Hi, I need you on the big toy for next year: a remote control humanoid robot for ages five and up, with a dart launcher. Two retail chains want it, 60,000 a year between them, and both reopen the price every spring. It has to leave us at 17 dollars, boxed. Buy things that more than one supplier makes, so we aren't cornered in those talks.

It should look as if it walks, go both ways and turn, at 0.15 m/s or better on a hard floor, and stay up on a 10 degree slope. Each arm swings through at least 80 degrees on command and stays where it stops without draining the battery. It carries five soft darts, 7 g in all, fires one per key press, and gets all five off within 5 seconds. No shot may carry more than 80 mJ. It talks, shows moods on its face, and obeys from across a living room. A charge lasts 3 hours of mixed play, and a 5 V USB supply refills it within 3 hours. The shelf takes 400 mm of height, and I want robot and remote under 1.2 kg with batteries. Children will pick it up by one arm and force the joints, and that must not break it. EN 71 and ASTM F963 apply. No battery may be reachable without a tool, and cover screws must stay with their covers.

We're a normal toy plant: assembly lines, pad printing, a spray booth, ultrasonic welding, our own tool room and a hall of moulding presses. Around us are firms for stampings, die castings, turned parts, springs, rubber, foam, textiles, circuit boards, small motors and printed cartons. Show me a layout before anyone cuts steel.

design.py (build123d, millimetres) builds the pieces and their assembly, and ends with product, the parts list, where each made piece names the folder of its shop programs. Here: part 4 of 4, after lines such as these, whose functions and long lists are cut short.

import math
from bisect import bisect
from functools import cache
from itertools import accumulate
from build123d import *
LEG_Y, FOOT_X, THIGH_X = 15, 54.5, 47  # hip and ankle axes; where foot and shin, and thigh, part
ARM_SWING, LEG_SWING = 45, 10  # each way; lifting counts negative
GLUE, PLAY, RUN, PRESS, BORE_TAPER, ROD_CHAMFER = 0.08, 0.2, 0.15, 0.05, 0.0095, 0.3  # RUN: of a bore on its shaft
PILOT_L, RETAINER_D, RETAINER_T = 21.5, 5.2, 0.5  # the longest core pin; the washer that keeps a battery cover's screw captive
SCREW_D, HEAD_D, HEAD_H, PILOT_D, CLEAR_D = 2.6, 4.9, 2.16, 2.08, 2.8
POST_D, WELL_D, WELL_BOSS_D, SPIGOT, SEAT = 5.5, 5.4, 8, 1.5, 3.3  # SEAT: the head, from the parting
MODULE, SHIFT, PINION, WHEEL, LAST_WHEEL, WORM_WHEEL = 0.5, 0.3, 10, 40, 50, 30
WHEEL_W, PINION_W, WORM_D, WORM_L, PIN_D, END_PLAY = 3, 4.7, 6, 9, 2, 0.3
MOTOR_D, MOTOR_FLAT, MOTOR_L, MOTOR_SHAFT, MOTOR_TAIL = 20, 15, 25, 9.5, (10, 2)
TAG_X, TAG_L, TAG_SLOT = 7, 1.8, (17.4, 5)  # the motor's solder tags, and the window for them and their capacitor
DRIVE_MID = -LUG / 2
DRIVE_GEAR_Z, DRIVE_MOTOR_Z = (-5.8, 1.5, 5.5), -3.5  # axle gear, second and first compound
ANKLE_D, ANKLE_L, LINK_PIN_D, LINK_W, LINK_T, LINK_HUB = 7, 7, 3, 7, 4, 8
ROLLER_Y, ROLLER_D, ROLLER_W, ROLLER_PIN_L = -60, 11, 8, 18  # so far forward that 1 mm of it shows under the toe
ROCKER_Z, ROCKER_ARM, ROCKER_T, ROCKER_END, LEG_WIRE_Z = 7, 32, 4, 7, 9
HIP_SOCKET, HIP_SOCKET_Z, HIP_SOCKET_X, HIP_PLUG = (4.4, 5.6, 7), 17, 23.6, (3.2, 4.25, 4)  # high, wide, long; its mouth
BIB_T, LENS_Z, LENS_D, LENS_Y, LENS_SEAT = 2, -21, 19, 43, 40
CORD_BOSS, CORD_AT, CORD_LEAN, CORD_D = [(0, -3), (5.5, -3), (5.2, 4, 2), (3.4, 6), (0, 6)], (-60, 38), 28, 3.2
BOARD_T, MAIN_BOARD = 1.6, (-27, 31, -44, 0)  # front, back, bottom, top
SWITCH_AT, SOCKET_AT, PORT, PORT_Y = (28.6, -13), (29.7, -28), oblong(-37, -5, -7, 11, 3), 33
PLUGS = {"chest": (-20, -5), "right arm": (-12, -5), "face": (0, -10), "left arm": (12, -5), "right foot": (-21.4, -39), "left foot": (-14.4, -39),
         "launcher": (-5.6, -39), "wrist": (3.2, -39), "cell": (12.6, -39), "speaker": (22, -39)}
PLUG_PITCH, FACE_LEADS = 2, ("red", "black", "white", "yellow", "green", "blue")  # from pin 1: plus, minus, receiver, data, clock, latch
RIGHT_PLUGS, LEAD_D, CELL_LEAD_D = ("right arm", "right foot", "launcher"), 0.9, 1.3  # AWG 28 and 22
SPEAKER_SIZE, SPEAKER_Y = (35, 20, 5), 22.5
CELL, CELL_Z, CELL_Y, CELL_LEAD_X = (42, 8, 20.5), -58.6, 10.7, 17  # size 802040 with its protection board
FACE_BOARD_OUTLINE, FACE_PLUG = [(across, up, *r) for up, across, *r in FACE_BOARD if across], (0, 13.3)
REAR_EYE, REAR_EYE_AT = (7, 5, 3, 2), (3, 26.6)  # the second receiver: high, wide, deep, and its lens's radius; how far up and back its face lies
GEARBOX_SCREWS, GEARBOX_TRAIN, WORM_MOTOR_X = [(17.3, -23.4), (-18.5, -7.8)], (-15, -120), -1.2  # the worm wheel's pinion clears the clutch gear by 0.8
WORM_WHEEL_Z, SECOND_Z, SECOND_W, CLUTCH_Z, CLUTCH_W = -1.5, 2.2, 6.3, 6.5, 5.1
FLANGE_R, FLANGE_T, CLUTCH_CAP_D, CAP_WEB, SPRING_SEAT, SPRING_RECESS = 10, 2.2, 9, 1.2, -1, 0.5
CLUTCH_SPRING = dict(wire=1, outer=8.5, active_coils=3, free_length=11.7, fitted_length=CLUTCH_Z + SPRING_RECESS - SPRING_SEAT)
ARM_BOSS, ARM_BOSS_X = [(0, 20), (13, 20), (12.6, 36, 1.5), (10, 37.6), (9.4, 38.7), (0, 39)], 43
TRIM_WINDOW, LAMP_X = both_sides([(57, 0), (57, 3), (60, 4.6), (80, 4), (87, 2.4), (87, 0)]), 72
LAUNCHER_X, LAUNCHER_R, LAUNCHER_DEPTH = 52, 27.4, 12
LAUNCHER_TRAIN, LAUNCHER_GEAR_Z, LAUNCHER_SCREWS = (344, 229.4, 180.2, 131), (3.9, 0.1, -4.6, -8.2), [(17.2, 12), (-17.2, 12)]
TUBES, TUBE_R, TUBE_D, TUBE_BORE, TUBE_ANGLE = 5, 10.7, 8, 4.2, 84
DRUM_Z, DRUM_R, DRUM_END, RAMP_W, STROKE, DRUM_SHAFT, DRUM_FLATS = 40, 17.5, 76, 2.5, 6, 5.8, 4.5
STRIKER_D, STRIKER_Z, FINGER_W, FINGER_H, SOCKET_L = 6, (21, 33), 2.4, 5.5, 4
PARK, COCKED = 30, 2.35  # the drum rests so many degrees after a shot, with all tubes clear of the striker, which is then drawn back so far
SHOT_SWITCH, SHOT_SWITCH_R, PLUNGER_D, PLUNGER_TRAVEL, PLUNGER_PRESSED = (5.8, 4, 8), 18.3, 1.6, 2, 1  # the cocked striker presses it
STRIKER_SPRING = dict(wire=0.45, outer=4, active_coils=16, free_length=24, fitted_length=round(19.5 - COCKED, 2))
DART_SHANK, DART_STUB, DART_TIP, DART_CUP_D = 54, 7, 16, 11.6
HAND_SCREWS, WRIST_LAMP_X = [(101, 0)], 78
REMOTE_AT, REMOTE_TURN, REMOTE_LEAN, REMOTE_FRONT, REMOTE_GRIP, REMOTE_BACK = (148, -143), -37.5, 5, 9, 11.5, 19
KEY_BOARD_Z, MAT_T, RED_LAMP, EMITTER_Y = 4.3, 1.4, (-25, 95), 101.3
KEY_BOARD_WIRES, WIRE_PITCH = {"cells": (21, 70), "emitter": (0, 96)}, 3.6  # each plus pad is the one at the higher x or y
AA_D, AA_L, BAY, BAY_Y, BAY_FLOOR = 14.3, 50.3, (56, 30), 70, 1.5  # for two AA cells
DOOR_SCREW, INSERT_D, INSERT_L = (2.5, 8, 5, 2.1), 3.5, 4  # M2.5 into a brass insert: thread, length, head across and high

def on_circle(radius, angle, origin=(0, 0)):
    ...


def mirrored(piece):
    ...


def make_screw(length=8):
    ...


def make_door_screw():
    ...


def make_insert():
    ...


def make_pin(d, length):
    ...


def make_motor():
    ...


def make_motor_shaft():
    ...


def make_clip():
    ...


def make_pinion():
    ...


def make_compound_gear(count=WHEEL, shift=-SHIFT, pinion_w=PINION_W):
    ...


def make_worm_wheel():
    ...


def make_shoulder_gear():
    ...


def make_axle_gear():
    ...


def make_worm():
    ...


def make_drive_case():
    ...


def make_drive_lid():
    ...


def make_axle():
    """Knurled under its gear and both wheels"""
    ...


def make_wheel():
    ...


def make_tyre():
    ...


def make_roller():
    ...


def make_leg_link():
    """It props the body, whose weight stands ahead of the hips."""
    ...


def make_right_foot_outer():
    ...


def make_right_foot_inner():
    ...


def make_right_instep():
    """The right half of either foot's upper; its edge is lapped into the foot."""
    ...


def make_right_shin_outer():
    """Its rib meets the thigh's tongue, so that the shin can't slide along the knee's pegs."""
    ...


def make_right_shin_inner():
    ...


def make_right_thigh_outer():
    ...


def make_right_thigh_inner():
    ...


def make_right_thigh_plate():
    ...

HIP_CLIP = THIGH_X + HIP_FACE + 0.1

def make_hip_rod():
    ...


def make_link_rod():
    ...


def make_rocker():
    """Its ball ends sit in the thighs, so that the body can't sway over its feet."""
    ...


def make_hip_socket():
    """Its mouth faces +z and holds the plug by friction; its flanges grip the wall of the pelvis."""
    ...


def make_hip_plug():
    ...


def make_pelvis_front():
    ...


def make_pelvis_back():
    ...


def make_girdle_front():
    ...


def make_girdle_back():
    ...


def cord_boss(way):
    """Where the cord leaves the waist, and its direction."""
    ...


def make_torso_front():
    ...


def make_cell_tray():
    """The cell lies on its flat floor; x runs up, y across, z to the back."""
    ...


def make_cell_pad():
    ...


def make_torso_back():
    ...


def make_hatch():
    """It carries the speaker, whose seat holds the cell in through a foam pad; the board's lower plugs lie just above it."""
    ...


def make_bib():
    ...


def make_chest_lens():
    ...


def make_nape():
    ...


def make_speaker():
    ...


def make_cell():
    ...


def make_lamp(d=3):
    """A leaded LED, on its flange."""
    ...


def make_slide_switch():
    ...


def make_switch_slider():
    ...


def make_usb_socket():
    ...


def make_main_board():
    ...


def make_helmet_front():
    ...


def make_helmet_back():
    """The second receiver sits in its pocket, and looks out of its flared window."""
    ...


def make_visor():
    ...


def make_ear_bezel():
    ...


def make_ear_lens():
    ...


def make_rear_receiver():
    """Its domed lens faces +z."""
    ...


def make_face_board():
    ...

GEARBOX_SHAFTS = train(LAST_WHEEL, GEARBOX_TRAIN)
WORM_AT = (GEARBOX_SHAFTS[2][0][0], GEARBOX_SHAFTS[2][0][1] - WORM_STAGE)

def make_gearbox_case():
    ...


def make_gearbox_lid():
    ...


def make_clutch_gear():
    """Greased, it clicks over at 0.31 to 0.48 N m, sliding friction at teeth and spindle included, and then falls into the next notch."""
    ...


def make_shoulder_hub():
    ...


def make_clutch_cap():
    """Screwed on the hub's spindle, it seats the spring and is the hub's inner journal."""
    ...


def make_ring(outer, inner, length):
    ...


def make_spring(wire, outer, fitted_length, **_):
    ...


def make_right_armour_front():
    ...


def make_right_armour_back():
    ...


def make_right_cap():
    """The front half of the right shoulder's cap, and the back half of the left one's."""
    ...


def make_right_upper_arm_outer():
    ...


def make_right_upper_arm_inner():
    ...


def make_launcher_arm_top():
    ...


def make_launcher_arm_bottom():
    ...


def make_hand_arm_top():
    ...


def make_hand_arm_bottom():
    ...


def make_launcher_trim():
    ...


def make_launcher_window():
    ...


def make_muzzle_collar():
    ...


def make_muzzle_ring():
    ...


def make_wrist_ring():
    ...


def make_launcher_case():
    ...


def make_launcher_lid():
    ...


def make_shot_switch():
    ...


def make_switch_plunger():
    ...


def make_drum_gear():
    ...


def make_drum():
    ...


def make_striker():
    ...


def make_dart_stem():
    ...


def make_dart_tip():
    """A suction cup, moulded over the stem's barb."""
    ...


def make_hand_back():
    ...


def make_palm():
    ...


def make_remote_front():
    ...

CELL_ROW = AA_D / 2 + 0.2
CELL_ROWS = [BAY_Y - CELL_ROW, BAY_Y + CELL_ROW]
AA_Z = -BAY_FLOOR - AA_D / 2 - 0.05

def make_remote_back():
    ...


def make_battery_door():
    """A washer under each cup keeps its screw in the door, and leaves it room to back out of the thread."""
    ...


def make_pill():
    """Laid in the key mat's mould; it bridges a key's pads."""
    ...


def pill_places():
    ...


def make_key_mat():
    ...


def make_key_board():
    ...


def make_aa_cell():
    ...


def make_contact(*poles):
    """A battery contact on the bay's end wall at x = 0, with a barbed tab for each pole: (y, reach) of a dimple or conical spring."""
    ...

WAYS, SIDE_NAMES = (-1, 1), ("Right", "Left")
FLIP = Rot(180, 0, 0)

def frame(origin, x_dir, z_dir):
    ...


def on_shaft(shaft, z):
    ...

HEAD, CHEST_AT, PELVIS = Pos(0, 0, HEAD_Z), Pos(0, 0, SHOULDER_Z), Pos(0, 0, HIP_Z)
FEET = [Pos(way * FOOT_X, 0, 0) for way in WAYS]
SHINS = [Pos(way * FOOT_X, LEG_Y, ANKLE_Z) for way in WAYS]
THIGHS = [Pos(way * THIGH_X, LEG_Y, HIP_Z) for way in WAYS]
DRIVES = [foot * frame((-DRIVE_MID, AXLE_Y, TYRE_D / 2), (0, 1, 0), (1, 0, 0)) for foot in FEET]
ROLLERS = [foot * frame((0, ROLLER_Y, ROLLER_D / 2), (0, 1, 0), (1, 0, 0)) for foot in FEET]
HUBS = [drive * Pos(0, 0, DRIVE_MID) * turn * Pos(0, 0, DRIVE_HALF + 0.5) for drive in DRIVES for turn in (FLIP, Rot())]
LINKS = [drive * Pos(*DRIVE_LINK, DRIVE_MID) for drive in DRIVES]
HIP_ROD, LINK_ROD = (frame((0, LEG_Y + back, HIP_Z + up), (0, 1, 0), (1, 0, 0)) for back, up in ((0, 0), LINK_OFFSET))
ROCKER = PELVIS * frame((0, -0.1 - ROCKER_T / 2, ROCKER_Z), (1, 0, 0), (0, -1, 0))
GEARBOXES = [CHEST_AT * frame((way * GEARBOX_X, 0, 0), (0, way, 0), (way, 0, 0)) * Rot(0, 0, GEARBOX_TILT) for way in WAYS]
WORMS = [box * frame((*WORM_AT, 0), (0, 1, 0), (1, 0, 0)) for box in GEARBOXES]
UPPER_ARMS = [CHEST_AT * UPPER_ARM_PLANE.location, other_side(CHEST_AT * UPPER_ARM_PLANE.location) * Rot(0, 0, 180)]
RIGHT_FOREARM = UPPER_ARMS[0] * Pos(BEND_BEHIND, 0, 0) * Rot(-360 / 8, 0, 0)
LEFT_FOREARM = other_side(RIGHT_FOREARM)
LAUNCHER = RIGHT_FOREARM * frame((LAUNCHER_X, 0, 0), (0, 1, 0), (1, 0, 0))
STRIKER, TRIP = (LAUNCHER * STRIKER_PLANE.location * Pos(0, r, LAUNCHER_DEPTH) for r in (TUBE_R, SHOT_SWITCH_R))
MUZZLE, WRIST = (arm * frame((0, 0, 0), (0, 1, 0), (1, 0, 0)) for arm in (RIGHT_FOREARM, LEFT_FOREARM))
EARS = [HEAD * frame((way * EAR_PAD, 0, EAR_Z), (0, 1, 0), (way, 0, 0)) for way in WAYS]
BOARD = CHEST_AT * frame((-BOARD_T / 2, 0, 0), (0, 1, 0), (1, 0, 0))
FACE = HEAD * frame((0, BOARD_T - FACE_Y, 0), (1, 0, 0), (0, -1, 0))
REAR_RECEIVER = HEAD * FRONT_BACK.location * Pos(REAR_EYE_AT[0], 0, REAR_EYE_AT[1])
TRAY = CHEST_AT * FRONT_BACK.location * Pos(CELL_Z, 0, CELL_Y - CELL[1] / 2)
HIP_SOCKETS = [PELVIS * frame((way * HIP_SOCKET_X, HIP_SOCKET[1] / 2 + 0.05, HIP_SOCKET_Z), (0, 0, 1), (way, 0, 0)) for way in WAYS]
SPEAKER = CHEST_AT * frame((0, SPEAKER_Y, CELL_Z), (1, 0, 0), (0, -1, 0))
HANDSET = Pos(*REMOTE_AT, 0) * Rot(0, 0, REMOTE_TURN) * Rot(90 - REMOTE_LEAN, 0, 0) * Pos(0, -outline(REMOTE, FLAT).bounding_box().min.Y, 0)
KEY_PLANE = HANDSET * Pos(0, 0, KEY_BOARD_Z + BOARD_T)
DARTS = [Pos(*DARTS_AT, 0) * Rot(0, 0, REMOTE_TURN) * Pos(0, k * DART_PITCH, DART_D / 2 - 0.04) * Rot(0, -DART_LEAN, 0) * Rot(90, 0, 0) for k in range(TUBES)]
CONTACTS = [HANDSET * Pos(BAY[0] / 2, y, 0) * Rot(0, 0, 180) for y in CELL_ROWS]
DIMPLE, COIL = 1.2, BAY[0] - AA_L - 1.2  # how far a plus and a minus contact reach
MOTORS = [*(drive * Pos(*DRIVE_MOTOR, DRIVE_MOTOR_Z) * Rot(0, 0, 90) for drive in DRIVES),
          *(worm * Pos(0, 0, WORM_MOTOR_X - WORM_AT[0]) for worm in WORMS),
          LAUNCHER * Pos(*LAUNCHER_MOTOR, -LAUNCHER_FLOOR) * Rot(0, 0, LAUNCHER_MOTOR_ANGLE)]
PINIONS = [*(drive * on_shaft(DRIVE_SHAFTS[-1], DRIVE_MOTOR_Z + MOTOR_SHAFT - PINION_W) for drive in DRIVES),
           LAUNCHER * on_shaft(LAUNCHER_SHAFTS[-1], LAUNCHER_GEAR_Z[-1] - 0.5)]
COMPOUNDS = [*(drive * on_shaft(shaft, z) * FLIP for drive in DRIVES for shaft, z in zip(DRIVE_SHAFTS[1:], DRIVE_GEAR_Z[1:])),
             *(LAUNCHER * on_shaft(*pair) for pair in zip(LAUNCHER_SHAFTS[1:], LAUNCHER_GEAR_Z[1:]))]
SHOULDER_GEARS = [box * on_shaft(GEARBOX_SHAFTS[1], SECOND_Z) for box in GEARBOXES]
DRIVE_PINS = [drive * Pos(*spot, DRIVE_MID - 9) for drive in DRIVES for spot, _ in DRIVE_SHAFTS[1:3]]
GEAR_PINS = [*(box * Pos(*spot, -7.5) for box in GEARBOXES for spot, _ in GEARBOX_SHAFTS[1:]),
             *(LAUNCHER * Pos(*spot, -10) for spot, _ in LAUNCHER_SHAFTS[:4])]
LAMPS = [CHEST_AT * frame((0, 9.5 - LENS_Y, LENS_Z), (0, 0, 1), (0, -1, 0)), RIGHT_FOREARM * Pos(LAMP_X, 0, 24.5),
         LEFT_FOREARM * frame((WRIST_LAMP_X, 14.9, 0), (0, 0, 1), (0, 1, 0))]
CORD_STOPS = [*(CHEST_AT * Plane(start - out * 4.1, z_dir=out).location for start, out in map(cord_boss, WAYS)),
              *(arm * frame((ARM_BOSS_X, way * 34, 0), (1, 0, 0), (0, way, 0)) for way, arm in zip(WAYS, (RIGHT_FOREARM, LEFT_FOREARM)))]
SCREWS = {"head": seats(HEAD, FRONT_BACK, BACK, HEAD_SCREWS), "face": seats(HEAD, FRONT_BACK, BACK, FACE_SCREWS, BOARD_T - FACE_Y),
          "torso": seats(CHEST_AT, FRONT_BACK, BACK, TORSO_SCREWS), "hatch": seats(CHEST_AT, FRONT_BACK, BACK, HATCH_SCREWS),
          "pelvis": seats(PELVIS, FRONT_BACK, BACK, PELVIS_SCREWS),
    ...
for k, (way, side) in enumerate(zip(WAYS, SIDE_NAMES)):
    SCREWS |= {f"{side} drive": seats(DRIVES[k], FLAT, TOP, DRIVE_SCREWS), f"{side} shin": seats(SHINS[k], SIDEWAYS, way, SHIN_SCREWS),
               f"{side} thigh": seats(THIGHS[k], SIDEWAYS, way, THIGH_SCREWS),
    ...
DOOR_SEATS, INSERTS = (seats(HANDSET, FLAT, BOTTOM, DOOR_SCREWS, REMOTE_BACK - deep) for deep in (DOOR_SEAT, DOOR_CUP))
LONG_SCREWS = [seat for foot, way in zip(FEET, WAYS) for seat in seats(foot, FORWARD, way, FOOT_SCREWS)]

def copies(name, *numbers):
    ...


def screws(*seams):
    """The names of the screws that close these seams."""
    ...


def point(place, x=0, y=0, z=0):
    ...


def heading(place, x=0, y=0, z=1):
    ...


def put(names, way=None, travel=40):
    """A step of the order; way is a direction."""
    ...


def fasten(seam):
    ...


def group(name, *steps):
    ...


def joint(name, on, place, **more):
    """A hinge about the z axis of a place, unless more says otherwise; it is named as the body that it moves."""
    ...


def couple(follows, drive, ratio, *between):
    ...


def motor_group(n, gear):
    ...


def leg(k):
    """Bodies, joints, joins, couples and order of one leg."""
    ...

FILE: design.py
def shoulder(k, forearm, forearm_steps):
    """The same for one arm, with the copies and the steps of its forearm."""
    n, way, side, box = k + 1, WAYS[k], SIDE_NAMES[k], GEARBOXES[k]
    arm, second, first, rotor = (f"{side.lower()} {name}" for name in ("shoulder", "shoulder gear", "worm wheel", "worm"))
    own = lambda *names: [f"{side} {name}-1" for name in names]
    hub, gear, spring, cap, compound, wheel, worm, case = (
        f"{name}-{n}" for name in ("Shoulder hub", "Clutch gear", "Clutch spring", "Clutch cap", "Shoulder gear", "Worm wheel", "Worm", "Gearbox case"))
    caps, back = [f"{name} cap-{n}" for name in SIDE_NAMES[::-way]], box * FLIP
    bodies = {arm: [*own("armour front", "armour back", "upper arm outer", "upper arm inner"), *caps, hub, gear, spring, cap, *forearm,
                    *screws(*(f"{side} {name}" for name in ("clutch", "armour", "upper arm", "forearm")))],
              second: [compound], first: [wheel], rotor: [f"Motor shaft-{n + 2}", worm]}
    joints = [joint(arm, "torso", box * (FLIP if way < 0 else Rot()), range=[-ARM_SWING, ARM_SWING]), joint(second, "torso", SHOULDER_GEARS[k]),
              joint(first, "torso", box * Pos(*GEARBOX_SHAFTS[2][0], 0)), joint(rotor, "torso", WORMS[k])]
    joins = [[worm, f"Motor shaft-{n + 2}", "press"], *([*pair, "glue"] for pair in zip(caps, own("armour front", "armour back")))]
    couples = [couple(second, arm, -way * LAST_WHEEL / PINION, compound, gear), couple(first, second, -WHEEL / PINION, wheel, compound),
               couple(rotor, first, -WORM_WHEEL, worm, wheel)]
    order = [motor_group(n + 2, worm), group(f"{side} clutch", put(hub), put(gear, back, 20), put(spring, back, 20), put(cap, back, 20),
                                             fasten(f"{side} clutch")),
             group(f"{side} gearbox", put(case), put(copies("Gear pin", 2 * n - 1, 2 * n), box), put(f"@motor {n + 2}", box), put(wheel, box),
                   put(compound, box), put(f"@{side} clutch", box), put(f"Gearbox lid-{n}", box), fasten(f"{side} gearbox")),
             group(f"{side} arm", put(own("upper arm outer")), put(own("upper arm inner"), UPPER_ARMS[k] * FLIP), fasten(f"{side} upper arm"),
                   *forearm_steps, fasten(f"{side} forearm"),
                   put(own("armour front"), (0, -1, 0), 45), put(own("armour back"), (0, 1, 0), 45), fasten(f"{side} armour"),
                   put(caps[0], (0, -1, 0)), put(caps[1], (0, 1, 0)), put(f"@{side} gearbox", back))]
    return bodies, joints, joins, couples, order


def launcher():
    """The same for the launcher, inside the right forearm."""
    gears, names = copies("Compound gear", 5, 6, 7), ["launcher third gear", "launcher second gear", "launcher first gear"]
    bodies = {"drum": ["Drum-1", "Drum gear-1", *screws("drum")], **{name: [gear] for name, gear in zip(names, gears)},
              "launcher motor": ["Motor shaft-5", "Pinion-3"], "striker": ["Striker-1"], "shot switch": ["Switch plunger-1"]}
    joints = [joint("drum", "right shoulder", LAUNCHER * Pos(0, 0, LAUNCHER_DEPTH) * FLIP),
              *(joint(name, "right shoulder", place) for name, place in zip(names, COMPOUNDS[4:])),
              joint("launcher motor", "right shoulder", MOTORS[4]),
              joint("striker", "right shoulder", STRIKER * Pos(0, 0, STRIKER_Z[0] - LAUNCHER_DEPTH), type="slide",
                    range=[round(COCKED - STROKE - 0.5, 2), COCKED]),
              joint("shot switch", "right shoulder", TRIP * Pos(0, 0, SHOT_SWITCH[2]), type="slide", range=[-PLUNGER_TRAVEL, 0])]
    couples = [couple(names[0], "drum", LAST_WHEEL / PINION, gears[0], "Drum gear-1"),
               *(couple(follows, drive, -WHEEL / PINION, *pair)
                 for follows, drive, *pair in zip([*names[1:], "launcher motor"], names, [*gears[1:], "Pinion-3"], gears))]
    order = [motor_group(5, "Pinion-3"),
             group("launcher", put("Launcher case-1"), put(copies("Gear pin", 5, 6, 7, 8), LAUNCHER), put("@motor 5", LAUNCHER),
                   *(put(gear, LAUNCHER) for gear in (*gears[::-1], "Drum gear-1", "Launcher lid-1")), fasten("launcher"),
                   put(["Shot switch-1", "Switch plunger-1"], LAUNCHER),
                   *(put(part, LAUNCHER, 45) for part in ("Striker spring-1", "Striker-1", "Drum-1")), fasten("drum"))]
    return bodies, joints, [["Pinion-3", "Motor shaft-5", "press"], ["Shot switch-1", "Launcher lid-1", "glue"]], couples, order


def cable(d, finish, stations):
    """Through (body, point); it heads from the point before to the point after."""
    spots = [Vector(spot) for _, spot in stations]
    ways = [(b - a).normalized() for a, b in zip(spots[:1] + spots, spots[1:] + spots[-1:])]
    return {"d": d, "finish": finish, "through": [[name, [round(c, 2) for c in spot], [round(c, 3) for c in way]]
                                                  for (name, _), spot, way in zip(stations, spots, ways)]}


def on(name, place, *spots):
    return [(name, point(place, *spot)) for spot in spots]


def leads(stations, across=(0, 1, 0), colours=("red", "black"), tips=None, d=LEAD_D):
    """Leads side by side; they start apart along across, and spread to their terminals, or go on through their own tips."""
    spots, sides = [Vector(spot) for _, spot in stations], [Vector(across)]
    for a, b in zip(spots, spots[2:] + spots[-1:]):
        way = (b - a).normalized()
        sides.append((sides[-1] - way * sides[-1].dot(way)).normalized())
    pitches = [PLUG_PITCH, *[d + 0.15] * (len(spots) - 2), d + 0.15 if tips else PLUG_PITCH]
    return [cable(d, f"{colour} plastic", [*((name, spot + side * pitch * (k - (len(colours) - 1) / 2))
                                             for (name, _), spot, side, pitch in zip(stations, spots, sides, pitches)), *(tips[k] if tips else ())])
            for k, colour in enumerate(colours)]


def to_tags(name, motor):
    """From behind a motor to its two tags."""
    return [on(name, motor, (way * (TAG_X - 1), 0, -MOTOR_L - 4.6), (way * TAG_X, 0, -MOTOR_L - TAG_L)) for way in WAYS]


def from_plug(name, *spots):
    """From a plug of the main board on through the torso; the right limbs' plugs stand on its right."""
    way, (y, z) = -1 if name in RIGHT_PLUGS else 1, PLUGS[name]
    return on("torso", CHEST_AT, *((way * x, y, z) for x, y, z in ((2, y, z), (7.5, y, z), *spots)))


def leg_lead(k):
    """From the board to the hip's socket, and from its plug down the leg."""
    way, side, socket = WAYS[k], SIDE_NAMES[k].lower(), HIP_SOCKETS[k]
    inward = lambda *spots: [(-way * x, y, z) for x, y, z in spots]
    above_hip = [*from_plug(f"{side} foot", (11, PLUGS[f"{side} foot"][0] + 2, -45), (10, -8, -58), (9, 0, -84)),
                 *on("torso", socket, (3, 0, -14), (0, 0, -10), (0, 0, -HIP_SOCKET[2]))]
    below_hip = [*on("torso", socket, (0, 0, 0.5)), *on("torso", PELVIS, *inward((-25.8, 4, HIP_SOCKET_Z - 0.5), (-26, 10, 13))),
                 *on(f"{side} hip", THIGHS[k], *inward((19.5, -0.7, LEG_WIRE_Z + 0.5), (16, 0, LEG_WIRE_Z), (11, -0.5, LEG_WIRE_Z), (6, -6, 6), (5, -9, -4),
                                                       (4, -13, -35), (3, -17, -62))), *on(f"{side} hip", SHINS[k], (-2, -25, 46), (-12, -23, 18)),
                 *on(f"{side} ankle", MOTORS[k], (19, 0, -19), (15, 0, -28), (10, 2, -32.5), (3, 3, -32.5))]
    colours = ("blue", "black")
    return [*leads(above_hip, colours=colours), *leads(below_hip, (0, 0, 1), colours, to_tags(f"{side} ankle", MOTORS[k]))]


def arm_lead(k):
    way, side, y, tail = WAYS[k], SIDE_NAMES[k].lower(), WORM_AT[1], WORM_MOTOR_X - MOTOR_L
    route = {-1: [(11, -4, -11), (10, 16, -17), (9, 24, -30)], 1: [(11, 4, -11), (11, -14, -17), (11.5, -23, -30)]}[way]
    round_boss = [(tail - 1.2, *on_circle(TAG_X - 0.7, angle, (y, 0))) for angle in (160, 120, 90, 60, 20)]
    return leads([*from_plug(f"{side} arm", *route), *on("torso", GEARBOXES[k], *((x, y - TAG_X, z) for x, z in ((-35, -9), (-35, -3), (-31, 0))))],
                 tips=[on("torso", GEARBOXES[k], (tail - TAG_L, y - TAG_X, 0)), on("torso", GEARBOXES[k], *round_boss, (tail - 1, y + TAG_X, 0))])


def cord(way, plug, arm, forearm, loop, hang):
    start, out = cord_boss(way)
    return cable(CORD_D, "black rubber",
                 [from_plug(plug)[0], *on("torso", CHEST_AT, (way * 13, PLUGS[plug][0] * 0.6, -44), *(start + out * run for run in (-14, -4, 3, 8))),
                  *on("torso", Pos(), *loop), *on(arm, Pos(), *hang),
                                          *on(arm, forearm, *((ARM_BOSS_X, way * y, 0) for y in (41.5, 37.5, 33)))])


def wiring():
    right, left = "right shoulder", "left shoulder"
    (cells_x, cells_y), (emitter_x, emitter_y), tab = *KEY_BOARD_WIRES.values(), BAY[0] / 2 - 0.5
    minus_y, plus_y = (cells_y + way * WIRE_PITCH / 2 for way in WAYS)
    face_pins = [FACE_PLUG[0] + PLUG_PITCH * ((len(FACE_LEADS) - 1) / 2 - k) for k in range(len(FACE_LEADS))]
    return [cord(-1, "launcher", right, RIGHT_FOREARM, [(-78, -11, 202)],
                 [(-126, -30, 173), (-145, -37, 160), (-158, -38, 158.5), (-167, -39, 168), (-171, -39, 183), (-169.5, -37.5, 197),
                  (-166, -36.8, 209), (-160.5, -37, 216.8)]),
            cord(1, "wrist", left, LEFT_FOREARM, [(54, 1.5, 217), (65, 5, 222), (84, 11, 236)],
                 [(118, 24, 236), (152, 8, 218), (168, -10, 212), (172, -23, 214), (168, -32, 217), (161, -36.5, 219)]),
            *leads(on(right, RIGHT_FOREARM, (ARM_BOSS_X, -33, 0), (38, -29.5, 0), (28, -25, 9), (18, -14, 10.5), (11, -10, 4), (10, -9, -4)),
                   heading(RIGHT_FOREARM), tips=to_tags(right, MOTORS[4])),
            *leads(on(right, RIGHT_FOREARM, (ARM_BOSS_X, -33, 0), (48, -29.6, 2), (63, -28.6, 4), (69.5, -23, 10), (68.5, -17, 19),
                      (68, -9, 23.2), (68.5, -2, 21), (LAMP_X, 0, 20.5)), heading(RIGHT_FOREARM)),
            *leads([*on(right, RIGHT_FOREARM, (ARM_BOSS_X, -33, 0), (48, -29.6, -1), (63, -28.6, 1.5), (68.5, -21.5, 8)),
                    *on(right, TRIP, (-7.5, 0, 5.5), (-SHOT_SWITCH[0] / 2, 0, 5.5))], heading(RIGHT_FOREARM), ("white", "black")),
            *leads(on(left, LEFT_FOREARM, (ARM_BOSS_X, 33, 0), (45, 22, 0), (54, 11, 0), (66, 7, 0), (WRIST_LAMP_X - 3, 6.5, 0),
                      (WRIST_LAMP_X, 11.5, 0)), heading(LEFT_FOREARM)),
            *leg_lead(0), *leg_lead(1), *arm_lead(0), *arm_lead(1),
            *leads(from_plug("cell", (11, 13, -37.5), (15, 13.5, -35.5), (19, 13.5, -36), (20, 13, -40), (CELL_LEAD_X, CELL_Y, -45),
                             (CELL_LEAD_X, CELL_Y, CELL_Z + CELL[2] / 2)), colours=("red", "white", "black"), d=CELL_LEAD_D),
            *leads(from_plug("speaker", (10.5, 20.5, -41.5), (9.5, 19, -46), (9.5, 19, -51), (10, 19, -54), (10.5, SPEAKER_Y - 3.2, -56.5))),
            *leads(from_plug("chest", (10.5, -22, -9), (7, -26, -17), (3.5, -28.5, LENS_Z), (0, -30.5, LENS_Z)), colours=("black", "red")),
            *leads([*from_plug("face", (8, 0, -4.5), (2.3, 0, 2.5), (3.5, 0, 14), (6.2, 0, 27), (4.5, 0, 34)),
                    *on("torso", FACE, (4, 0, -19))], colours=FACE_LEADS,
                   tips=[on("torso", FACE, (1 + x / 2, 10, x / 2 - 16), (x, FACE_PLUG[1], -8), (x, FACE_PLUG[1], -1)) for x in face_pins]),
            *leads([*on("torso", REAR_RECEIVER, (0, 0, -REAR_EYE[2])), *on("torso", HEAD, (0, 19.5, 3), (-10, 12, 4), (-17, 0, 5)),
                    *on("torso", FACE, (-12, 5, -6), (-12, 5, -1))], (0, 0, 1), ("red", "white", "black")),
            cable(LEAD_D, "red plastic", on("torso", HANDSET, (tab, CELL_ROWS[0], 2), (cells_x, CELL_ROWS[0] + 1, 1.2), (cells_x - 4, minus_y, 1),
                                            (cells_x - 2.5, plus_y, 1.5), (cells_x, plus_y, KEY_BOARD_Z))),
            cable(LEAD_D, "black plastic", on("torso", HANDSET, (tab, CELL_ROWS[1], 2), (cells_x + 4.5, plus_y, 1.2), (cells_x + 2.5, minus_y + 0.5, 1.5),
                                              (cells_x, minus_y, KEY_BOARD_Z))),
            *leads(on("torso", HANDSET, (0, EMITTER_Y - 3, 0), (0, emitter_y + 0.5, 1.5)), heading(HANDSET, 1, 0, 0), ("black", "red"),
                   [on("torso", HANDSET, (emitter_x + way * WIRE_PITCH / 2, emitter_y, KEY_BOARD_Z)) for way in WAYS])]


if __name__ == "__main__":
    screw, motor, shaft, pinion, compound, lamp = make_screw(), make_motor(), make_motor_shaft(), make_pinion(), make_compound_gear(), make_lamp()
    drive_case, drive_lid, axle_gear = make_drive_case(), make_drive_lid(), make_axle_gear()
    wheel, tyre, roller, link = make_wheel(), make_tyre(), make_roller(), make_leg_link()
    gearbox_case, gearbox_lid, hub = make_gearbox_case(), make_gearbox_lid(), make_shoulder_hub()
    worm, worm_wheel, shoulder_gear, clutch_gear = make_worm(), make_worm_wheel(), make_shoulder_gear(), make_clutch_gear()
    pill, dart_stem, dart_tip = make_pill(), make_dart_stem(), make_dart_tip()
    left_instep, left_cap, bezel, ear_lens = mirrored(make_right_instep()), mirrored(make_right_cap()), make_ear_bezel(), make_ear_lens()
    assembly = Compound(children=[
        CHEST_AT * make_torso_front(),  # Torso front-1
        CHEST_AT * make_torso_back(),  # Torso back-1
        CHEST_AT * make_hatch(),  # Hatch-1
        CHEST_AT * make_bib(),  # Breastplate-1
        CHEST_AT * make_nape(),  # Collar-1
        LAMPS[0] * Pos(0, 0, 6.5) * make_chest_lens(),  # Chest lens-1
        BOARD * make_main_board(),  # Main board-1
        BOARD * Pos(*SWITCH_AT, BOARD_T) * make_slide_switch(),  # Slide switch-1
        BOARD * Pos(*SWITCH_AT, BOARD_T) * make_switch_slider(),  # Switch slider-1
        BOARD * Pos(*SOCKET_AT, BOARD_T) * make_usb_socket(),  # USB socket-1
        TRAY * make_cell_tray(),  # Cell tray-1
        CHEST_AT * Pos(0, CELL_Y, CELL_Z) * make_cell(),  # Cell-1
        TRAY * Pos(0, 0, CELL[1]) * Rot(0, 0, 90) * make_cell_pad(),  # Cell pad-1
        *[seat * Pos(0, 0, SPIGOT - SEAT - RETAINER_T) * make_ring(RETAINER_D, SCREW_D - PRESS, RETAINER_T) for seat in SCREWS["hatch"]],  # Hatch retainer
        SPEAKER * make_speaker(),  # Speaker-1
        HEAD * make_helmet_front(),  # Helmet front-1
        HEAD * make_helmet_back(),  # Helmet back-1
        REAR_RECEIVER * make_rear_receiver(),  # Rear receiver-1
        HEAD * make_visor(),  # Visor-1
        FACE * make_face_board(),  # Face board-1
        *[ear * bezel for ear in EARS],  # Ear bezel
        *[ear * Pos(0, 0, 3.4) * ear_lens for ear in EARS],  # Ear lens
        PELVIS * make_pelvis_front(),  # Pelvis front-1
        PELVIS * make_pelvis_back(),  # Pelvis back-1
        PELVIS * make_girdle_front(),  # Girdle front-1
        PELVIS * make_girdle_back(),  # Girdle back-1
        *[place * make_hip_socket() for place in HIP_SOCKETS],  # Hip socket
        *[place * Pos(0, 0, 0.5) * make_hip_plug() for place in HIP_SOCKETS],  # Hip plug
        ROCKER * make_rocker(),  # Rocker-1
        HIP_ROD * make_hip_rod(),  # Hip rod-1
        LINK_ROD * make_link_rod(),  # Link rod-1
        *[HIP_ROD * turn * Pos(0, 0, HIP_CLIP + 0.02) * make_clip() for turn in (FLIP, Rot())],  # Clip
        THIGHS[0] * make_right_thigh_outer(),  # Right thigh outer-1
        THIGHS[0] * make_right_thigh_inner(),  # Right thigh inner-1
        THIGHS[0] * make_right_thigh_plate(),  # Right thigh plate-1
        THIGHS[1] * mirrored(make_right_thigh_outer()),  # Left thigh outer-1
        THIGHS[1] * mirrored(make_right_thigh_inner()),  # Left thigh inner-1
        THIGHS[1] * mirrored(make_right_thigh_plate()),  # Left thigh plate-1
        SHINS[0] * make_right_shin_outer(),  # Right shin outer-1
        SHINS[0] * make_right_shin_inner(),  # Right shin inner-1
        SHINS[1] * mirrored(make_right_shin_outer()),  # Left shin outer-1
        SHINS[1] * mirrored(make_right_shin_inner()),  # Left shin inner-1
        FEET[0] * make_right_foot_outer(),  # Right foot outer-1
        FEET[0] * make_right_foot_inner(),  # Right foot inner-1
        FEET[1] * mirrored(make_right_foot_outer()),  # Left foot outer-1
        FEET[1] * mirrored(make_right_foot_inner()),  # Left foot inner-1
        *[foot * make_right_instep() for foot in FEET],  # Right instep
        *[foot * left_instep for foot in FEET],  # Left instep
        *[place * link for place in LINKS],  # Leg link
        *[place * Pos(0, 0, -9) * make_pin(LINK_PIN_D, 18) for place in LINKS],  # Link pin
        *[place * roller for place in ROLLERS],  # Roller
        *[place * Pos(0, 0, -ROLLER_PIN_L / 2) * make_pin(PIN_D, ROLLER_PIN_L) for place in ROLLERS],  # Roller pin
        *[drive * drive_case for drive in DRIVES],  # Drive case
        *[drive * drive_lid for drive in DRIVES],  # Drive lid
        *[drive * Pos(0, 0, DRIVE_MID) * make_axle() for drive in DRIVES],  # Axle
        *[drive * Pos(0, 0, DRIVE_GEAR_Z[0]) * axle_gear for drive in DRIVES],  # Axle gear
        *[place * wheel for place in HUBS],  # Wheel
        *[place * Pos(0, 0, 1) * tyre for place in HUBS],  # Tyre
        *[place * make_pin(PIN_D, 18) for place in DRIVE_PINS],  # Drive pin
        *[place * make_pin(PIN_D, 20) for place in GEAR_PINS],  # Gear pin
        *[place * motor for place in MOTORS],  # Motor
        *[place * shaft for place in MOTORS],  # Motor shaft
        *[place * pinion for place in PINIONS],  # Pinion
        *[place * compound for place in COMPOUNDS],  # Compound gear
        *[place * shoulder_gear for place in SHOULDER_GEARS],  # Shoulder gear
        *[box * gearbox_case for box in GEARBOXES],  # Gearbox case
        *[box * gearbox_lid for box in GEARBOXES],  # Gearbox lid
        *[place * Rot(0, 0, -WORM_WHEEL * (GEARBOX_SHAFTS[2][1] + 90)) * worm for place in WORMS],  # Worm
        *[box * on_shaft(GEARBOX_SHAFTS[2], WORM_WHEEL_Z) * worm_wheel for box in GEARBOXES],  # Worm wheel
        *[box * Pos(0, 0, CLUTCH_Z) * clutch_gear for box in GEARBOXES],  # Clutch gear
        *[box * hub for box in GEARBOXES],  # Shoulder hub
        *[box * Pos(0, 0, SPRING_SEAT) * make_spring(**CLUTCH_SPRING) for box in GEARBOXES],  # Clutch spring
        *[box * make_clutch_cap() for box in GEARBOXES],  # Clutch cap
        CHEST_AT * make_right_armour_front(),  # Right armour front-1
        CHEST_AT * make_right_armour_back(),  # Right armour back-1
        CHEST_AT * mirrored(make_right_armour_front()),  # Left armour front-1
        CHEST_AT * mirrored(make_right_armour_back()),  # Left armour back-1
        *[CHEST_AT * Rot(0, 0, turn) * make_right_cap() for turn in (0, 180)],  # Right cap
        *[CHEST_AT * Rot(0, 0, turn) * left_cap for turn in (180, 0)],  # Left cap
        UPPER_ARMS[0] * make_right_upper_arm_outer(),  # Right upper arm outer-1

        UPPER_ARMS[0] * make_right_upper_arm_inner(),  # Right upper arm inner-1
        UPPER_ARMS[1] * mirrored(make_right_upper_arm_outer()),  # Left upper arm outer-1
        UPPER_ARMS[1] * mirrored(make_right_upper_arm_inner()),  # Left upper arm inner-1
        RIGHT_FOREARM * make_launcher_arm_top(),  # Launcher arm top-1
        RIGHT_FOREARM * make_launcher_arm_bottom(),  # Launcher arm bottom-1
        RIGHT_FOREARM * make_launcher_trim(),  # Launcher trim-1
        RIGHT_FOREARM * make_launcher_window(),  # Launcher window-1
        MUZZLE * make_muzzle_collar(),  # Muzzle collar-1
        MUZZLE * make_muzzle_ring(),  # Muzzle ring-1
        LAUNCHER * make_launcher_case(),  # Launcher case-1
        LAUNCHER * make_launcher_lid(),  # Launcher lid-1
        LAUNCHER * Pos(0, 0, LAUNCHER_GEAR_Z[0]) * make_drum_gear(),  # Drum gear-1
        LAUNCHER * Pos(0, 0, DRUM_Z) * Rot(0, 0, TUBE_ANGLE) * make_drum(),  # Drum-1
        STRIKER * Pos(0, 0, STRIKER_Z[1] - LAUNCHER_DEPTH - COCKED) * make_striker(),  # Striker-1
        STRIKER * make_spring(**STRIKER_SPRING),  # Striker spring-1
        TRIP * make_shot_switch(),  # Shot switch-1
        TRIP * make_switch_plunger(),  # Switch plunger-1
        *[place * dart_stem for place in DARTS],  # Dart stem
        *[place * Pos(DART_SHANK, 0, 0) * dart_tip for place in DARTS],  # Dart tip
        LEFT_FOREARM * make_hand_arm_top(),  # Hand arm top-1
        LEFT_FOREARM * make_hand_arm_bottom(),  # Hand arm bottom-1
        WRIST * make_wrist_ring(),  # Wrist ring-1
        LEFT_FOREARM * make_hand_back(),  # Hand back-1
        LEFT_FOREARM * make_palm(),  # Palm-1
        *[place * make_ring(6, CORD_D + 0.1, 3) for place in CORD_STOPS],  # Cord stop
        *[place * lamp for place in LAMPS],  # Lamp
        HANDSET * make_remote_front(),  # Remote front-1
        HANDSET * make_remote_back(),  # Remote back-1
        HANDSET * Pos(0, BAY_Y, -REMOTE_BACK) * make_battery_door(),  # Battery door-1
        HANDSET * Pos(0, 0, KEY_BOARD_Z) * make_key_board(),  # Key board-1
        *[seat * make_door_screw() for seat in DOOR_SEATS],  # Door screw
        *[place * Pos(0, 0, PLAY) * make_ring(RETAINER_D, DOOR_SCREW[0] - PRESS, RETAINER_T) for place in INSERTS],  # Door retainer
        *[place * make_insert() for place in INSERTS],  # Insert
        KEY_PLANE * make_key_mat(),  # Key mat-1
        *[KEY_PLANE * place * pill for place in pill_places()],  # Carbon pill
        KEY_PLANE * Pos(*RED_LAMP) * make_lamp(),  # Red lamp-1
        HANDSET * frame((0, EMITTER_Y, 0), (1, 0, 0), (0, 1, 0)) * make_lamp(5),  # Emitter-1
        HANDSET * Pos(-BAY[0] / 2, BAY_Y, 0) * make_contact((-CELL_ROW, COIL), (CELL_ROW, DIMPLE)),  # Bridge contact-1
        CONTACTS[0] * make_contact((0, DIMPLE)),  # Plus contact-1
        CONTACTS[1] * make_contact((0, COIL)),  # Minus contact-1
        *[HANDSET * frame((way * (BAY[0] / 2 - COIL), y, AA_Z), (0, 1, 0), (-way, 0, 0)) * make_aa_cell() for way, y in zip(WAYS, CELL_ROWS)],  # AA cell
        *[seat * screw for seam in SCREWS.values() for seat in seam],  # Screw
        *[seat * make_screw(12) for seat in LONG_SCREWS],  # Long screw
    ])

    BLUE, SILVER, GREY, WHITE = "#1955be plastic", "#d4d6da paint", "#9c9ea3 paint", "white plastic"
    ORANGE, AMBER, BLACK = "#f2701f plastic", "#f26a1b clear", "#1c1c1f plastic"
    paired = lambda *names: [f"{side} {name}" for name in names for side in SIDE_NAMES]
    MADE = [("ABS", BLUE, ["Helmet front", "Helmet back", "Breastplate", "Collar", "Pelvis front", "Pelvis back", "Launcher arm top",
                           "Launcher arm bottom", "Muzzle ring", "Hand arm top", "Hand arm bottom",
                           "Remote front", "Remote back", "Battery door",
                           *paired("armour front", "armour back", "thigh outer", "thigh inner", "shin outer", "shin inner", "foot outer",
                                   "foot inner")]),
            ("ABS", SILVER, ["Girdle front", "Girdle back", "Launcher trim", *paired("cap", "upper arm outer", "upper arm inner", "instep")]),
            ("ABS", GREY, ["Torso front", "Torso back", "Hatch", *paired("thigh plate")]),
            ("ABS", "#403c3e plastic", ["Hand back", "Palm"]), ("ABS", ORANGE, ["Drum"]), ("ABS", BLACK, ["Ear bezel", "Cell tray"]),
            ("PP", ORANGE, ["Dart stem"]), ("TPE", "#f2701f rubber", ["Dart tip"]), ("foam", "black rubber", ["Cell pad"]),
            ("PA6", BLACK, ["Drive case", "Drive lid"]),
            ("PA6-GF30", BLACK, ["Leg link", "Rocker"]), ("acetal (POM)", BLUE, ["Roller"]), ("acetal (POM)", BLACK, ["Wheel"]),
            ("PA6", WHITE, ["Gearbox case", "Gearbox lid", "Launcher case", "Launcher lid"]),
            ("PC", "#141012 plastic", ["Visor"]),
            ("PC", AMBER, ["Chest lens", "Ear lens", "Launcher window", "Muzzle collar", "Wrist ring"]),
            ("acetal (POM)", WHITE, ["Pinion", "Compound gear", "Axle gear", "Worm", "Worm wheel", "Shoulder gear", "Clutch gear", "Shoulder hub",
                                     "Clutch cap", "Drum gear", "Striker"]),
            ("TPE", "black rubber", ["Tyre"]), ("silicone", "#2a2a2d rubber", ["Key mat"]),
            ("FR4", "green plastic", ["Main board", "Face board", "Key board"]),
            ("spring steel", "steel", ["Clutch spring", "Striker spring"]), ("bolt steel 23MnB4", "zinc steel", ["Hip rod", "Link rod", "Axle"])]
    STANDARD = {"Screw": "TAPPING 2.6x8", "Long screw": "TAPPING 2.6x12", "Drive pin": "ISO2338 2x18", "Gear pin": "ISO2338 2x20",
                "Roller pin": f"ISO2338 2x{ROLLER_PIN_L}", "Link pin": "ISO2338 3x18", "Door screw": "ISO7045 M2.5x8", "Insert": "INSERT M2.5x4",
                "Clip": "DIN6799 3.2", "AA cell": "CELL AA", "Lamp": "LED 3", "Red lamp": "LED 3", "Emitter": "LED 5"}
    # A motor gives 3 mN m for each ampere over 0.09: it runs at 8000 rpm on 0.3 A, is rated 1.05 mN m at 0.44 A, and gives 1.7 at 0.67 A
    MOTOR = "brushed DC motor, 130 size, 3.7 V 4 ohm, 10600 rpm with no load, with knurled shaft and suppression capacitor"
    SWITCH, DETECTOR = "right-angle slide switch with detent, 12 V 0.1 A", "sprung detector switch, normally open, 2 mm travel, 0.3 N, 5 V 10 mA"
    UNITS = {"Motor": (MOTOR, "steel", 16.2), "Motor shaft": (MOTOR, "steel", 0.8),
             "Cell": ("lithium-polymer cell 802040, 3.7 V 600 mAh, 10C, with 6 A protection board and 10k thermistor", "aluminium", 14),
             "Speaker": ("loudspeaker 35 x 20 mm, 8 ohm 1 W", "steel", 6), "Slide switch": (SWITCH, "steel", 0.6),
             "Rear receiver": ("infrared receiver module, 38 kHz, 3 V, 3 leads", BLACK, 0.3),
             "Switch slider": (SWITCH, BLACK, 0.02), "USB socket": ("micro-USB B socket", "steel", 0.3),
             "Shot switch": (DETECTOR, BLACK, 0.3), "Switch plunger": (DETECTOR, WHITE, 0.02),
             "Hip socket": ("keyed 2-way panel socket, 1.25 mm pitch, 1 A", WHITE, 0.2), "Hip plug": ("keyed 2-way plug, 1.25 mm pitch, 1 A", WHITE, 0.05),
             "Hatch retainer": ("nylon retaining washer for a 2.6 mm screw", WHITE, 0.01),
             "Door retainer": ("nylon retaining washer for M2.5", WHITE, 0.01),
             "Carbon pill": ("conductive carbon-rubber contact pill 4 x 0.5, under 100 ohm", "black rubber", 0.01),
             "Cord stop": ("crimp ferrule for a 3.2 mm cord", "aluminium", 0.15),
             "Bridge contact": ("AA battery contact, double, with spring", "steel", 1.2), "Plus contact": ("AA battery contact, plus", "steel", 0.4),
             "Minus contact": ("AA battery contact, minus, with spring", "steel", 0.7)}
    pieces = {name: {"folder": name.lower().replace(" ", "_"), "material": material, "finish": finish} for material, finish, names in MADE
              for name in names}
    pieces |= {name: {"bought": bought} for name, bought in STANDARD.items()} | {name: {"bought": bought, "finish": finish, "grams": grams}
            for name, (bought, finish, grams) in UNITS.items()}
    pieces["Red lamp"]["finish"], pieces["Emitter"]["finish"] = "red plastic", "clear"

    one = lambda *names: [f"{name}-1" for name in names]
    ahead, behind, right_up, left_up = (0, -1, 0), (0, 1, 0), RIGHT_FOREARM, LEFT_FOREARM
    right_forearm = [*one("Launcher arm top", "Launcher arm bottom", "Launcher trim", "Launcher window", "Muzzle collar", "Muzzle ring",
                          "Launcher case", "Launcher lid", "Striker spring", "Shot switch"),
                     "Motor-5", "Lamp-2", "Cord stop-3", *copies("Gear pin", 5, 6, 7, 8), *screws("launcher")]
    left_forearm = [*one("Hand arm top", "Hand arm bottom", "Wrist ring", "Hand back", "Palm"), "Lamp-3", "Cord stop-4", *screws("hand")]
    limbs = [leg(0), leg(1), launcher(),
             shoulder(0, right_forearm, [put("@launcher half", right_up, 60), put("Launcher arm bottom-1", right_up * FLIP)]),
             shoulder(1, left_forearm, [put("Hand arm top-1", left_up), put("@hand", left_up * FLIP, 60), put("Cord stop-4", left_up * FLIP),
                                        put("Hand arm bottom-1", left_up * FLIP)])]
    bodies, joints, joins, couples, orders = zip(*limbs)
    flat = lambda lists: [entry for entries in lists for entry in entries]
    glued = [("Breastplate-1", "Torso front-1"), ("Chest lens-1", "Breastplate-1"), ("Collar-1", "Torso back-1"), ("Speaker-1", "Hatch-1"),
             ("Visor-1", "Helmet front-1"), ("Cell tray-1", "Torso front-1"), ("Cell pad-1", "Hatch-1"),
             ("Rear receiver-1", "Helmet back-1"),
             ("Girdle front-1", "Pelvis front-1"), ("Girdle back-1", "Pelvis back-1"), ("Launcher trim-1", "Launcher arm top-1"),
             ("Launcher window-1", "Launcher arm top-1"), ("Muzzle ring-1", "Muzzle collar-1"),
             ("Wrist ring-1", "Hand arm top-1"), ("Lamp-1", "Torso front-1"), ("Lamp-2", "Launcher arm top-1"), ("Lamp-3", "Hand back-1"),
             ("Emitter-1", "Remote back-1"),
             *((f"Ear bezel-{n}", "Helmet front-1") for n in (1, 2)), *((f"Ear lens-{n}", f"Ear bezel-{n}") for n in (1, 2))]
    # The contacts' tabs are pushed through their slots and held by barbs
    pushed = [(f"{pole} contact-1", "Remote back-1") for pole in ("Bridge", "Plus", "Minus")]
    pushed += [pair for n, screw in enumerate(screws("hatch"), 1) for pair in (
        (f"Hatch retainer-{n}", screw), (f"Door retainer-{n}", f"Door screw-{n}"), (f"Insert-{n}", "Remote back-1"), (f"Hip plug-{n}", f"Hip socket-{n}"))]
    pills, darts = copies("Carbon pill", *range(1, len(pill_places()) + 1)), range(1, TUBES + 1)
    moulded_over = [*(("Key mat-1", name) for name in pills), *((f"Dart tip-{n}", f"Dart stem-{n}") for n in darts)]
    soldered = [("Slide switch-1", "Main board-1"), ("USB socket-1", "Main board-1"), ("Red lamp-1", "Key board-1")]
    LEVER = (LEG_Y + ROCKER_T / 2) / ROCKER_ARM  # the rocker swings one leg back as the other goes forward
    from_back = HANDSET * FLIP

    order = [
        *flat(orders[:3]),
        group("launcher half", put("@launcher"), put("Muzzle collar-1", MUZZLE), put("Muzzle ring-1", MUZZLE), put("Lamp-2", right_up),
              put("Launcher arm top-1", right_up), put("Cord stop-3", right_up * FLIP), put("Launcher trim-1", right_up),
              put("Launcher window-1", right_up)),
        group("hand", put("Hand back-1"), put("Lamp-3", LAMPS[2] * FLIP, 10), put("Palm-1", left_up * FLIP), fasten("hand"),
              put("Wrist ring-1", WRIST * FLIP)),
        *flat(orders[3:]),
        group("board", put("Main board-1"), put(one("Slide switch", "Switch slider"), BOARD, 10), put("USB socket-1", BOARD, 10)),
        group("hatch", put("Hatch-1"), put("Speaker-1", ahead), put("Cell pad-1", ahead), fasten("hatch"), put(copies("Hatch retainer", 1, 2), ahead, 10)),
        group("pelvis back", put("Pelvis back-1"), put(copies("Hip socket", 1, 2), ahead, 10)),
        group("key mat", put(pills), put("Key mat-1", HANDSET, 10)),
        group("door", put("Battery door-1"), put(copies("Door screw", 1, 2), from_back, 15), put(copies("Door retainer", 1, 2), HANDSET, 10)),
        *(group(f"dart {n}", put(f"Dart stem-{n}"), put(f"Dart tip-{n}", heading(DARTS[0], 1, 0, 0), 15)) for n in darts),
        group("face", put("Helmet front-1"), put("Face board-1", behind), fasten("face"), put("Visor-1", ahead),
              *(put(f"{name}-{n}", EARS[n - 1], 10) for n in (1, 2) for name in ("Ear bezel", "Ear lens"))),
        group("helmet back", put("Helmet back-1"), put("Rear receiver-1", ahead, 10)),
        group("key board", put("Key board-1"), put("Red lamp-1", HANDSET, 10)),
        group("remote back", put("Remote back-1"), put(one("Bridge contact", "Plus contact", "Minus contact"), from_back, 25),
              put(copies("Insert", 1, 2), from_back, 20), put("Emitter-1", HANDSET, 10)),
        group("remote", put("Remote front-1"), put("@key mat", from_back), put("@key board", from_back), put("@remote back", from_back),
              fasten("remote"), put(copies("AA cell", 1, 2), from_back), put("@door", from_back)),
        put("Torso front-1"), put("Breastplate-1", ahead), put("Chest lens-1", ahead), put(["Lamp-1", *copies("Cord stop", 1, 2)], behind, 60),
             put("@board", behind, 70), put("@Right arm", behind, 70), put("@Left arm", behind, 70),
        put("Cell tray-1", behind), put("Torso back-1", behind, 60), fasten("torso"), put("Cell-1", behind), put("@hatch", behind),
        put("@face", ahead, 60), put("@helmet back", behind, 60), fasten("head"), put("Collar-1", behind),
        put("Pelvis front-1", ahead), put(one("Rocker"), behind), put("Link rod-1", behind), put("@pelvis back", behind), fasten("pelvis"),
             put("Girdle front-1", ahead), put("Girdle back-1", behind), put("Hip rod-1", HIP_ROD, 100),
        *(step for n, (way, side) in enumerate(zip(WAYS, SIDE_NAMES), 1)
          for step in (put(f"Hip plug-{n}", (way, 0, 0), 10), put(f"@{side} leg", (way, 0, 0), 50), put(f"Clip-{n}", ahead, 10),
                       put(f"{side} thigh plate-1", (way, 0, 0), 15), fasten(f"{side} plate"))),
        put("@remote", (0, 0, 1), 20), *(put(f"@dart {n}", (0, 0, 1), 20) for n in darts),
    ]

    product = {
        "name": "Elite Trooper remote-controlled toy robot",
        "yearly": 60000,
        "pieces": pieces,
        "bodies": {"torso": ["Torso front-1"], "rocker": ["Rocker-1"], "power switch": ["Switch slider-1"],
                   **{name: parts for limb in bodies for name, parts in limb.items()}},
        "joins": [*flat(joins), *([*pair, "glue"] for pair in glued), *([*pair, "solder"] for pair in soldered),
                  *([*pair, "press"] for pair in pushed), *([*pair, "overmould"] for pair in moulded_over)],
        "joints": [*flat(joints[:2]), *flat(joints[3:]), *joints[2], joint("rocker", "torso", ROCKER),
                   joint("power switch", "torso", BOARD * frame((SWITCH_AT[0] + 2.2, SWITCH_AT[1] + 1, 3.5), (1, 0, 0), (0, 1, 0)), type="slide",
                         range=[-2, 0], holds_by=one("Slide switch", "Switch slider"))],
        "stops": [{"joint": name, "at": way * swing, "between": pair} for way in WAYS for name, swing, *pair in (
            ("right hip", LEG_SWING, "Link rod-1", "Right thigh inner-1"), ("right shoulder", ARM_SWING, "Right armour front-1", "Torso front-1"),
                    ("left shoulder", ARM_SWING, "Left armour front-1", "Torso front-1"))],
        "loops": [{"between": [f"{side} link", f"{side} ankle"], "at": point(place), "axis": [1, 0, 0]}
                  for side, place in zip(("right", "left"), LINKS)],
        "couples": [*flat(couples), couple("rocker", "right hip", LEVER, "Rocker-1", "Right thigh inner-1"),
                    couple("left hip", "rocker", -1 / LEVER, "Left thigh inner-1", "Rocker-1")],
        "followers": [{"joint": "striker", "between": ["Striker-1", "Drum-1"], "toward": 1},
                      {"joint": "shot switch", "between": ["Switch plunger-1", "Striker-1"], "toward": 1}],
        "springs": [{"copy": "Striker spring-1", "from": ["right shoulder", point(STRIKER)],
                     "to": ["striker", point(STRIKER, z=STRIKER_SPRING["fitted_length"])]}],
        # Rails: the cell, 3.7 V and 3 A at most, goes by 22 AWG leads through its protection, a resettable fuse and a MOSFET, which
        # the slide switch turns off, stopping everything. USB, 5 V, turns it off too, and charges the cell at 0.3 A while its thermistor
        # reads 3 to 44 C. The controller has a filtered rail of its own, which USB also feeds: it shows the charge on the chest lamp.
        # Main board: bridge drivers limit each foot motor (hip plugs, leads down the legs) and shoulder motor to 0.67 A, and the launcher's
        # (right cord) to 0.51 A by chopping: the cell gives 2.9 A with all five stalled. The controller reads these currents and stops a motor
        # that stalls for half a second; so it also finds the arms' stops. The shot switch (right cord) opens at each shot, and the drum is
        # braked at its park.
        # A voice chip drives the speaker. The controller's pins feed the lamps of chest, launcher (right cord) and wrist (left cord), and
        # by six leads through the neck the face, whose receiver hears the remote. The rear receiver is fed from the face board,
        # and shares the first one's output line.
        # Remote: two AA cells, 3 V and 0.1 A, feed the key board and its emitter.
        "cables": wiring(),
        "rolls": {"along": [0, -1, 0], "wheels": [["right axle", "Tyre-1"], ["left axle", "Tyre-4"], ["right roller", "Roller-1"],
                                                  ["left roller", "Roller-2"]]},
        "drives": [*({"joint": f"{side} axle", "by": [f"Motor-{n}", f"Motor shaft-{n}"], "rated": 0.04, "peak": 0.08, "speed": 750}
                     for n, side in enumerate(("right", "left"), 1)),
                   *({"joint": f"{side} shoulder", "by": [f"Motor-{n}", f"Motor shaft-{n}"], "rated": 0.2, "peak": 0.3, "speed": 80}
                     for n, side in enumerate(("right", "left"), 3)),
                   {"joint": "drum", "by": ["Motor-5", "Motor shaft-5"], "rated": 0.15, "peak": 0.27, "speed": 120}],
        "tools": [{"on": "Drum-1", "at": point(LAUNCHER, z=DRUM_END), "payload_kg": 0.007}],  # five darts
        "beside": [*one("Remote front", "Remote back"), *copies("Dart stem", *darts), *copies("Dart tip", *darts)],
        "order": order,
        "show": [{"light": True, "seconds": 0.3}, {"move": {"right hip": 10, "roll": 40}, "seconds": 0.4},
                 {"move": {"right hip": -10, "roll": 80}, "seconds": 0.6}, {"move": {"right hip": 0, "roll": 120}, "seconds": 0.4},
                 {"move": {"right shoulder": -30, "left shoulder": 30}, "seconds": 1}, {"move": {"drum": 216}, "seconds": 1.8, "steady": True},
                 {"move": {"right shoulder": 30, "left shoulder": -40}, "seconds": 1},
                 {"move": {"right shoulder": 0, "left shoulder": 0, "roll": 0}, "seconds": 1}],
        "spec": {"grams": 1040, "volts": 3.7, "run_hours": 3, "size": [None, None, 360],  # the mass is an estimate: robot 900, remote 140
                 "loads": [{"joint": f"{side} shoulder", "newton_metres": 0.3} for side in ("right", "left")]},
    }
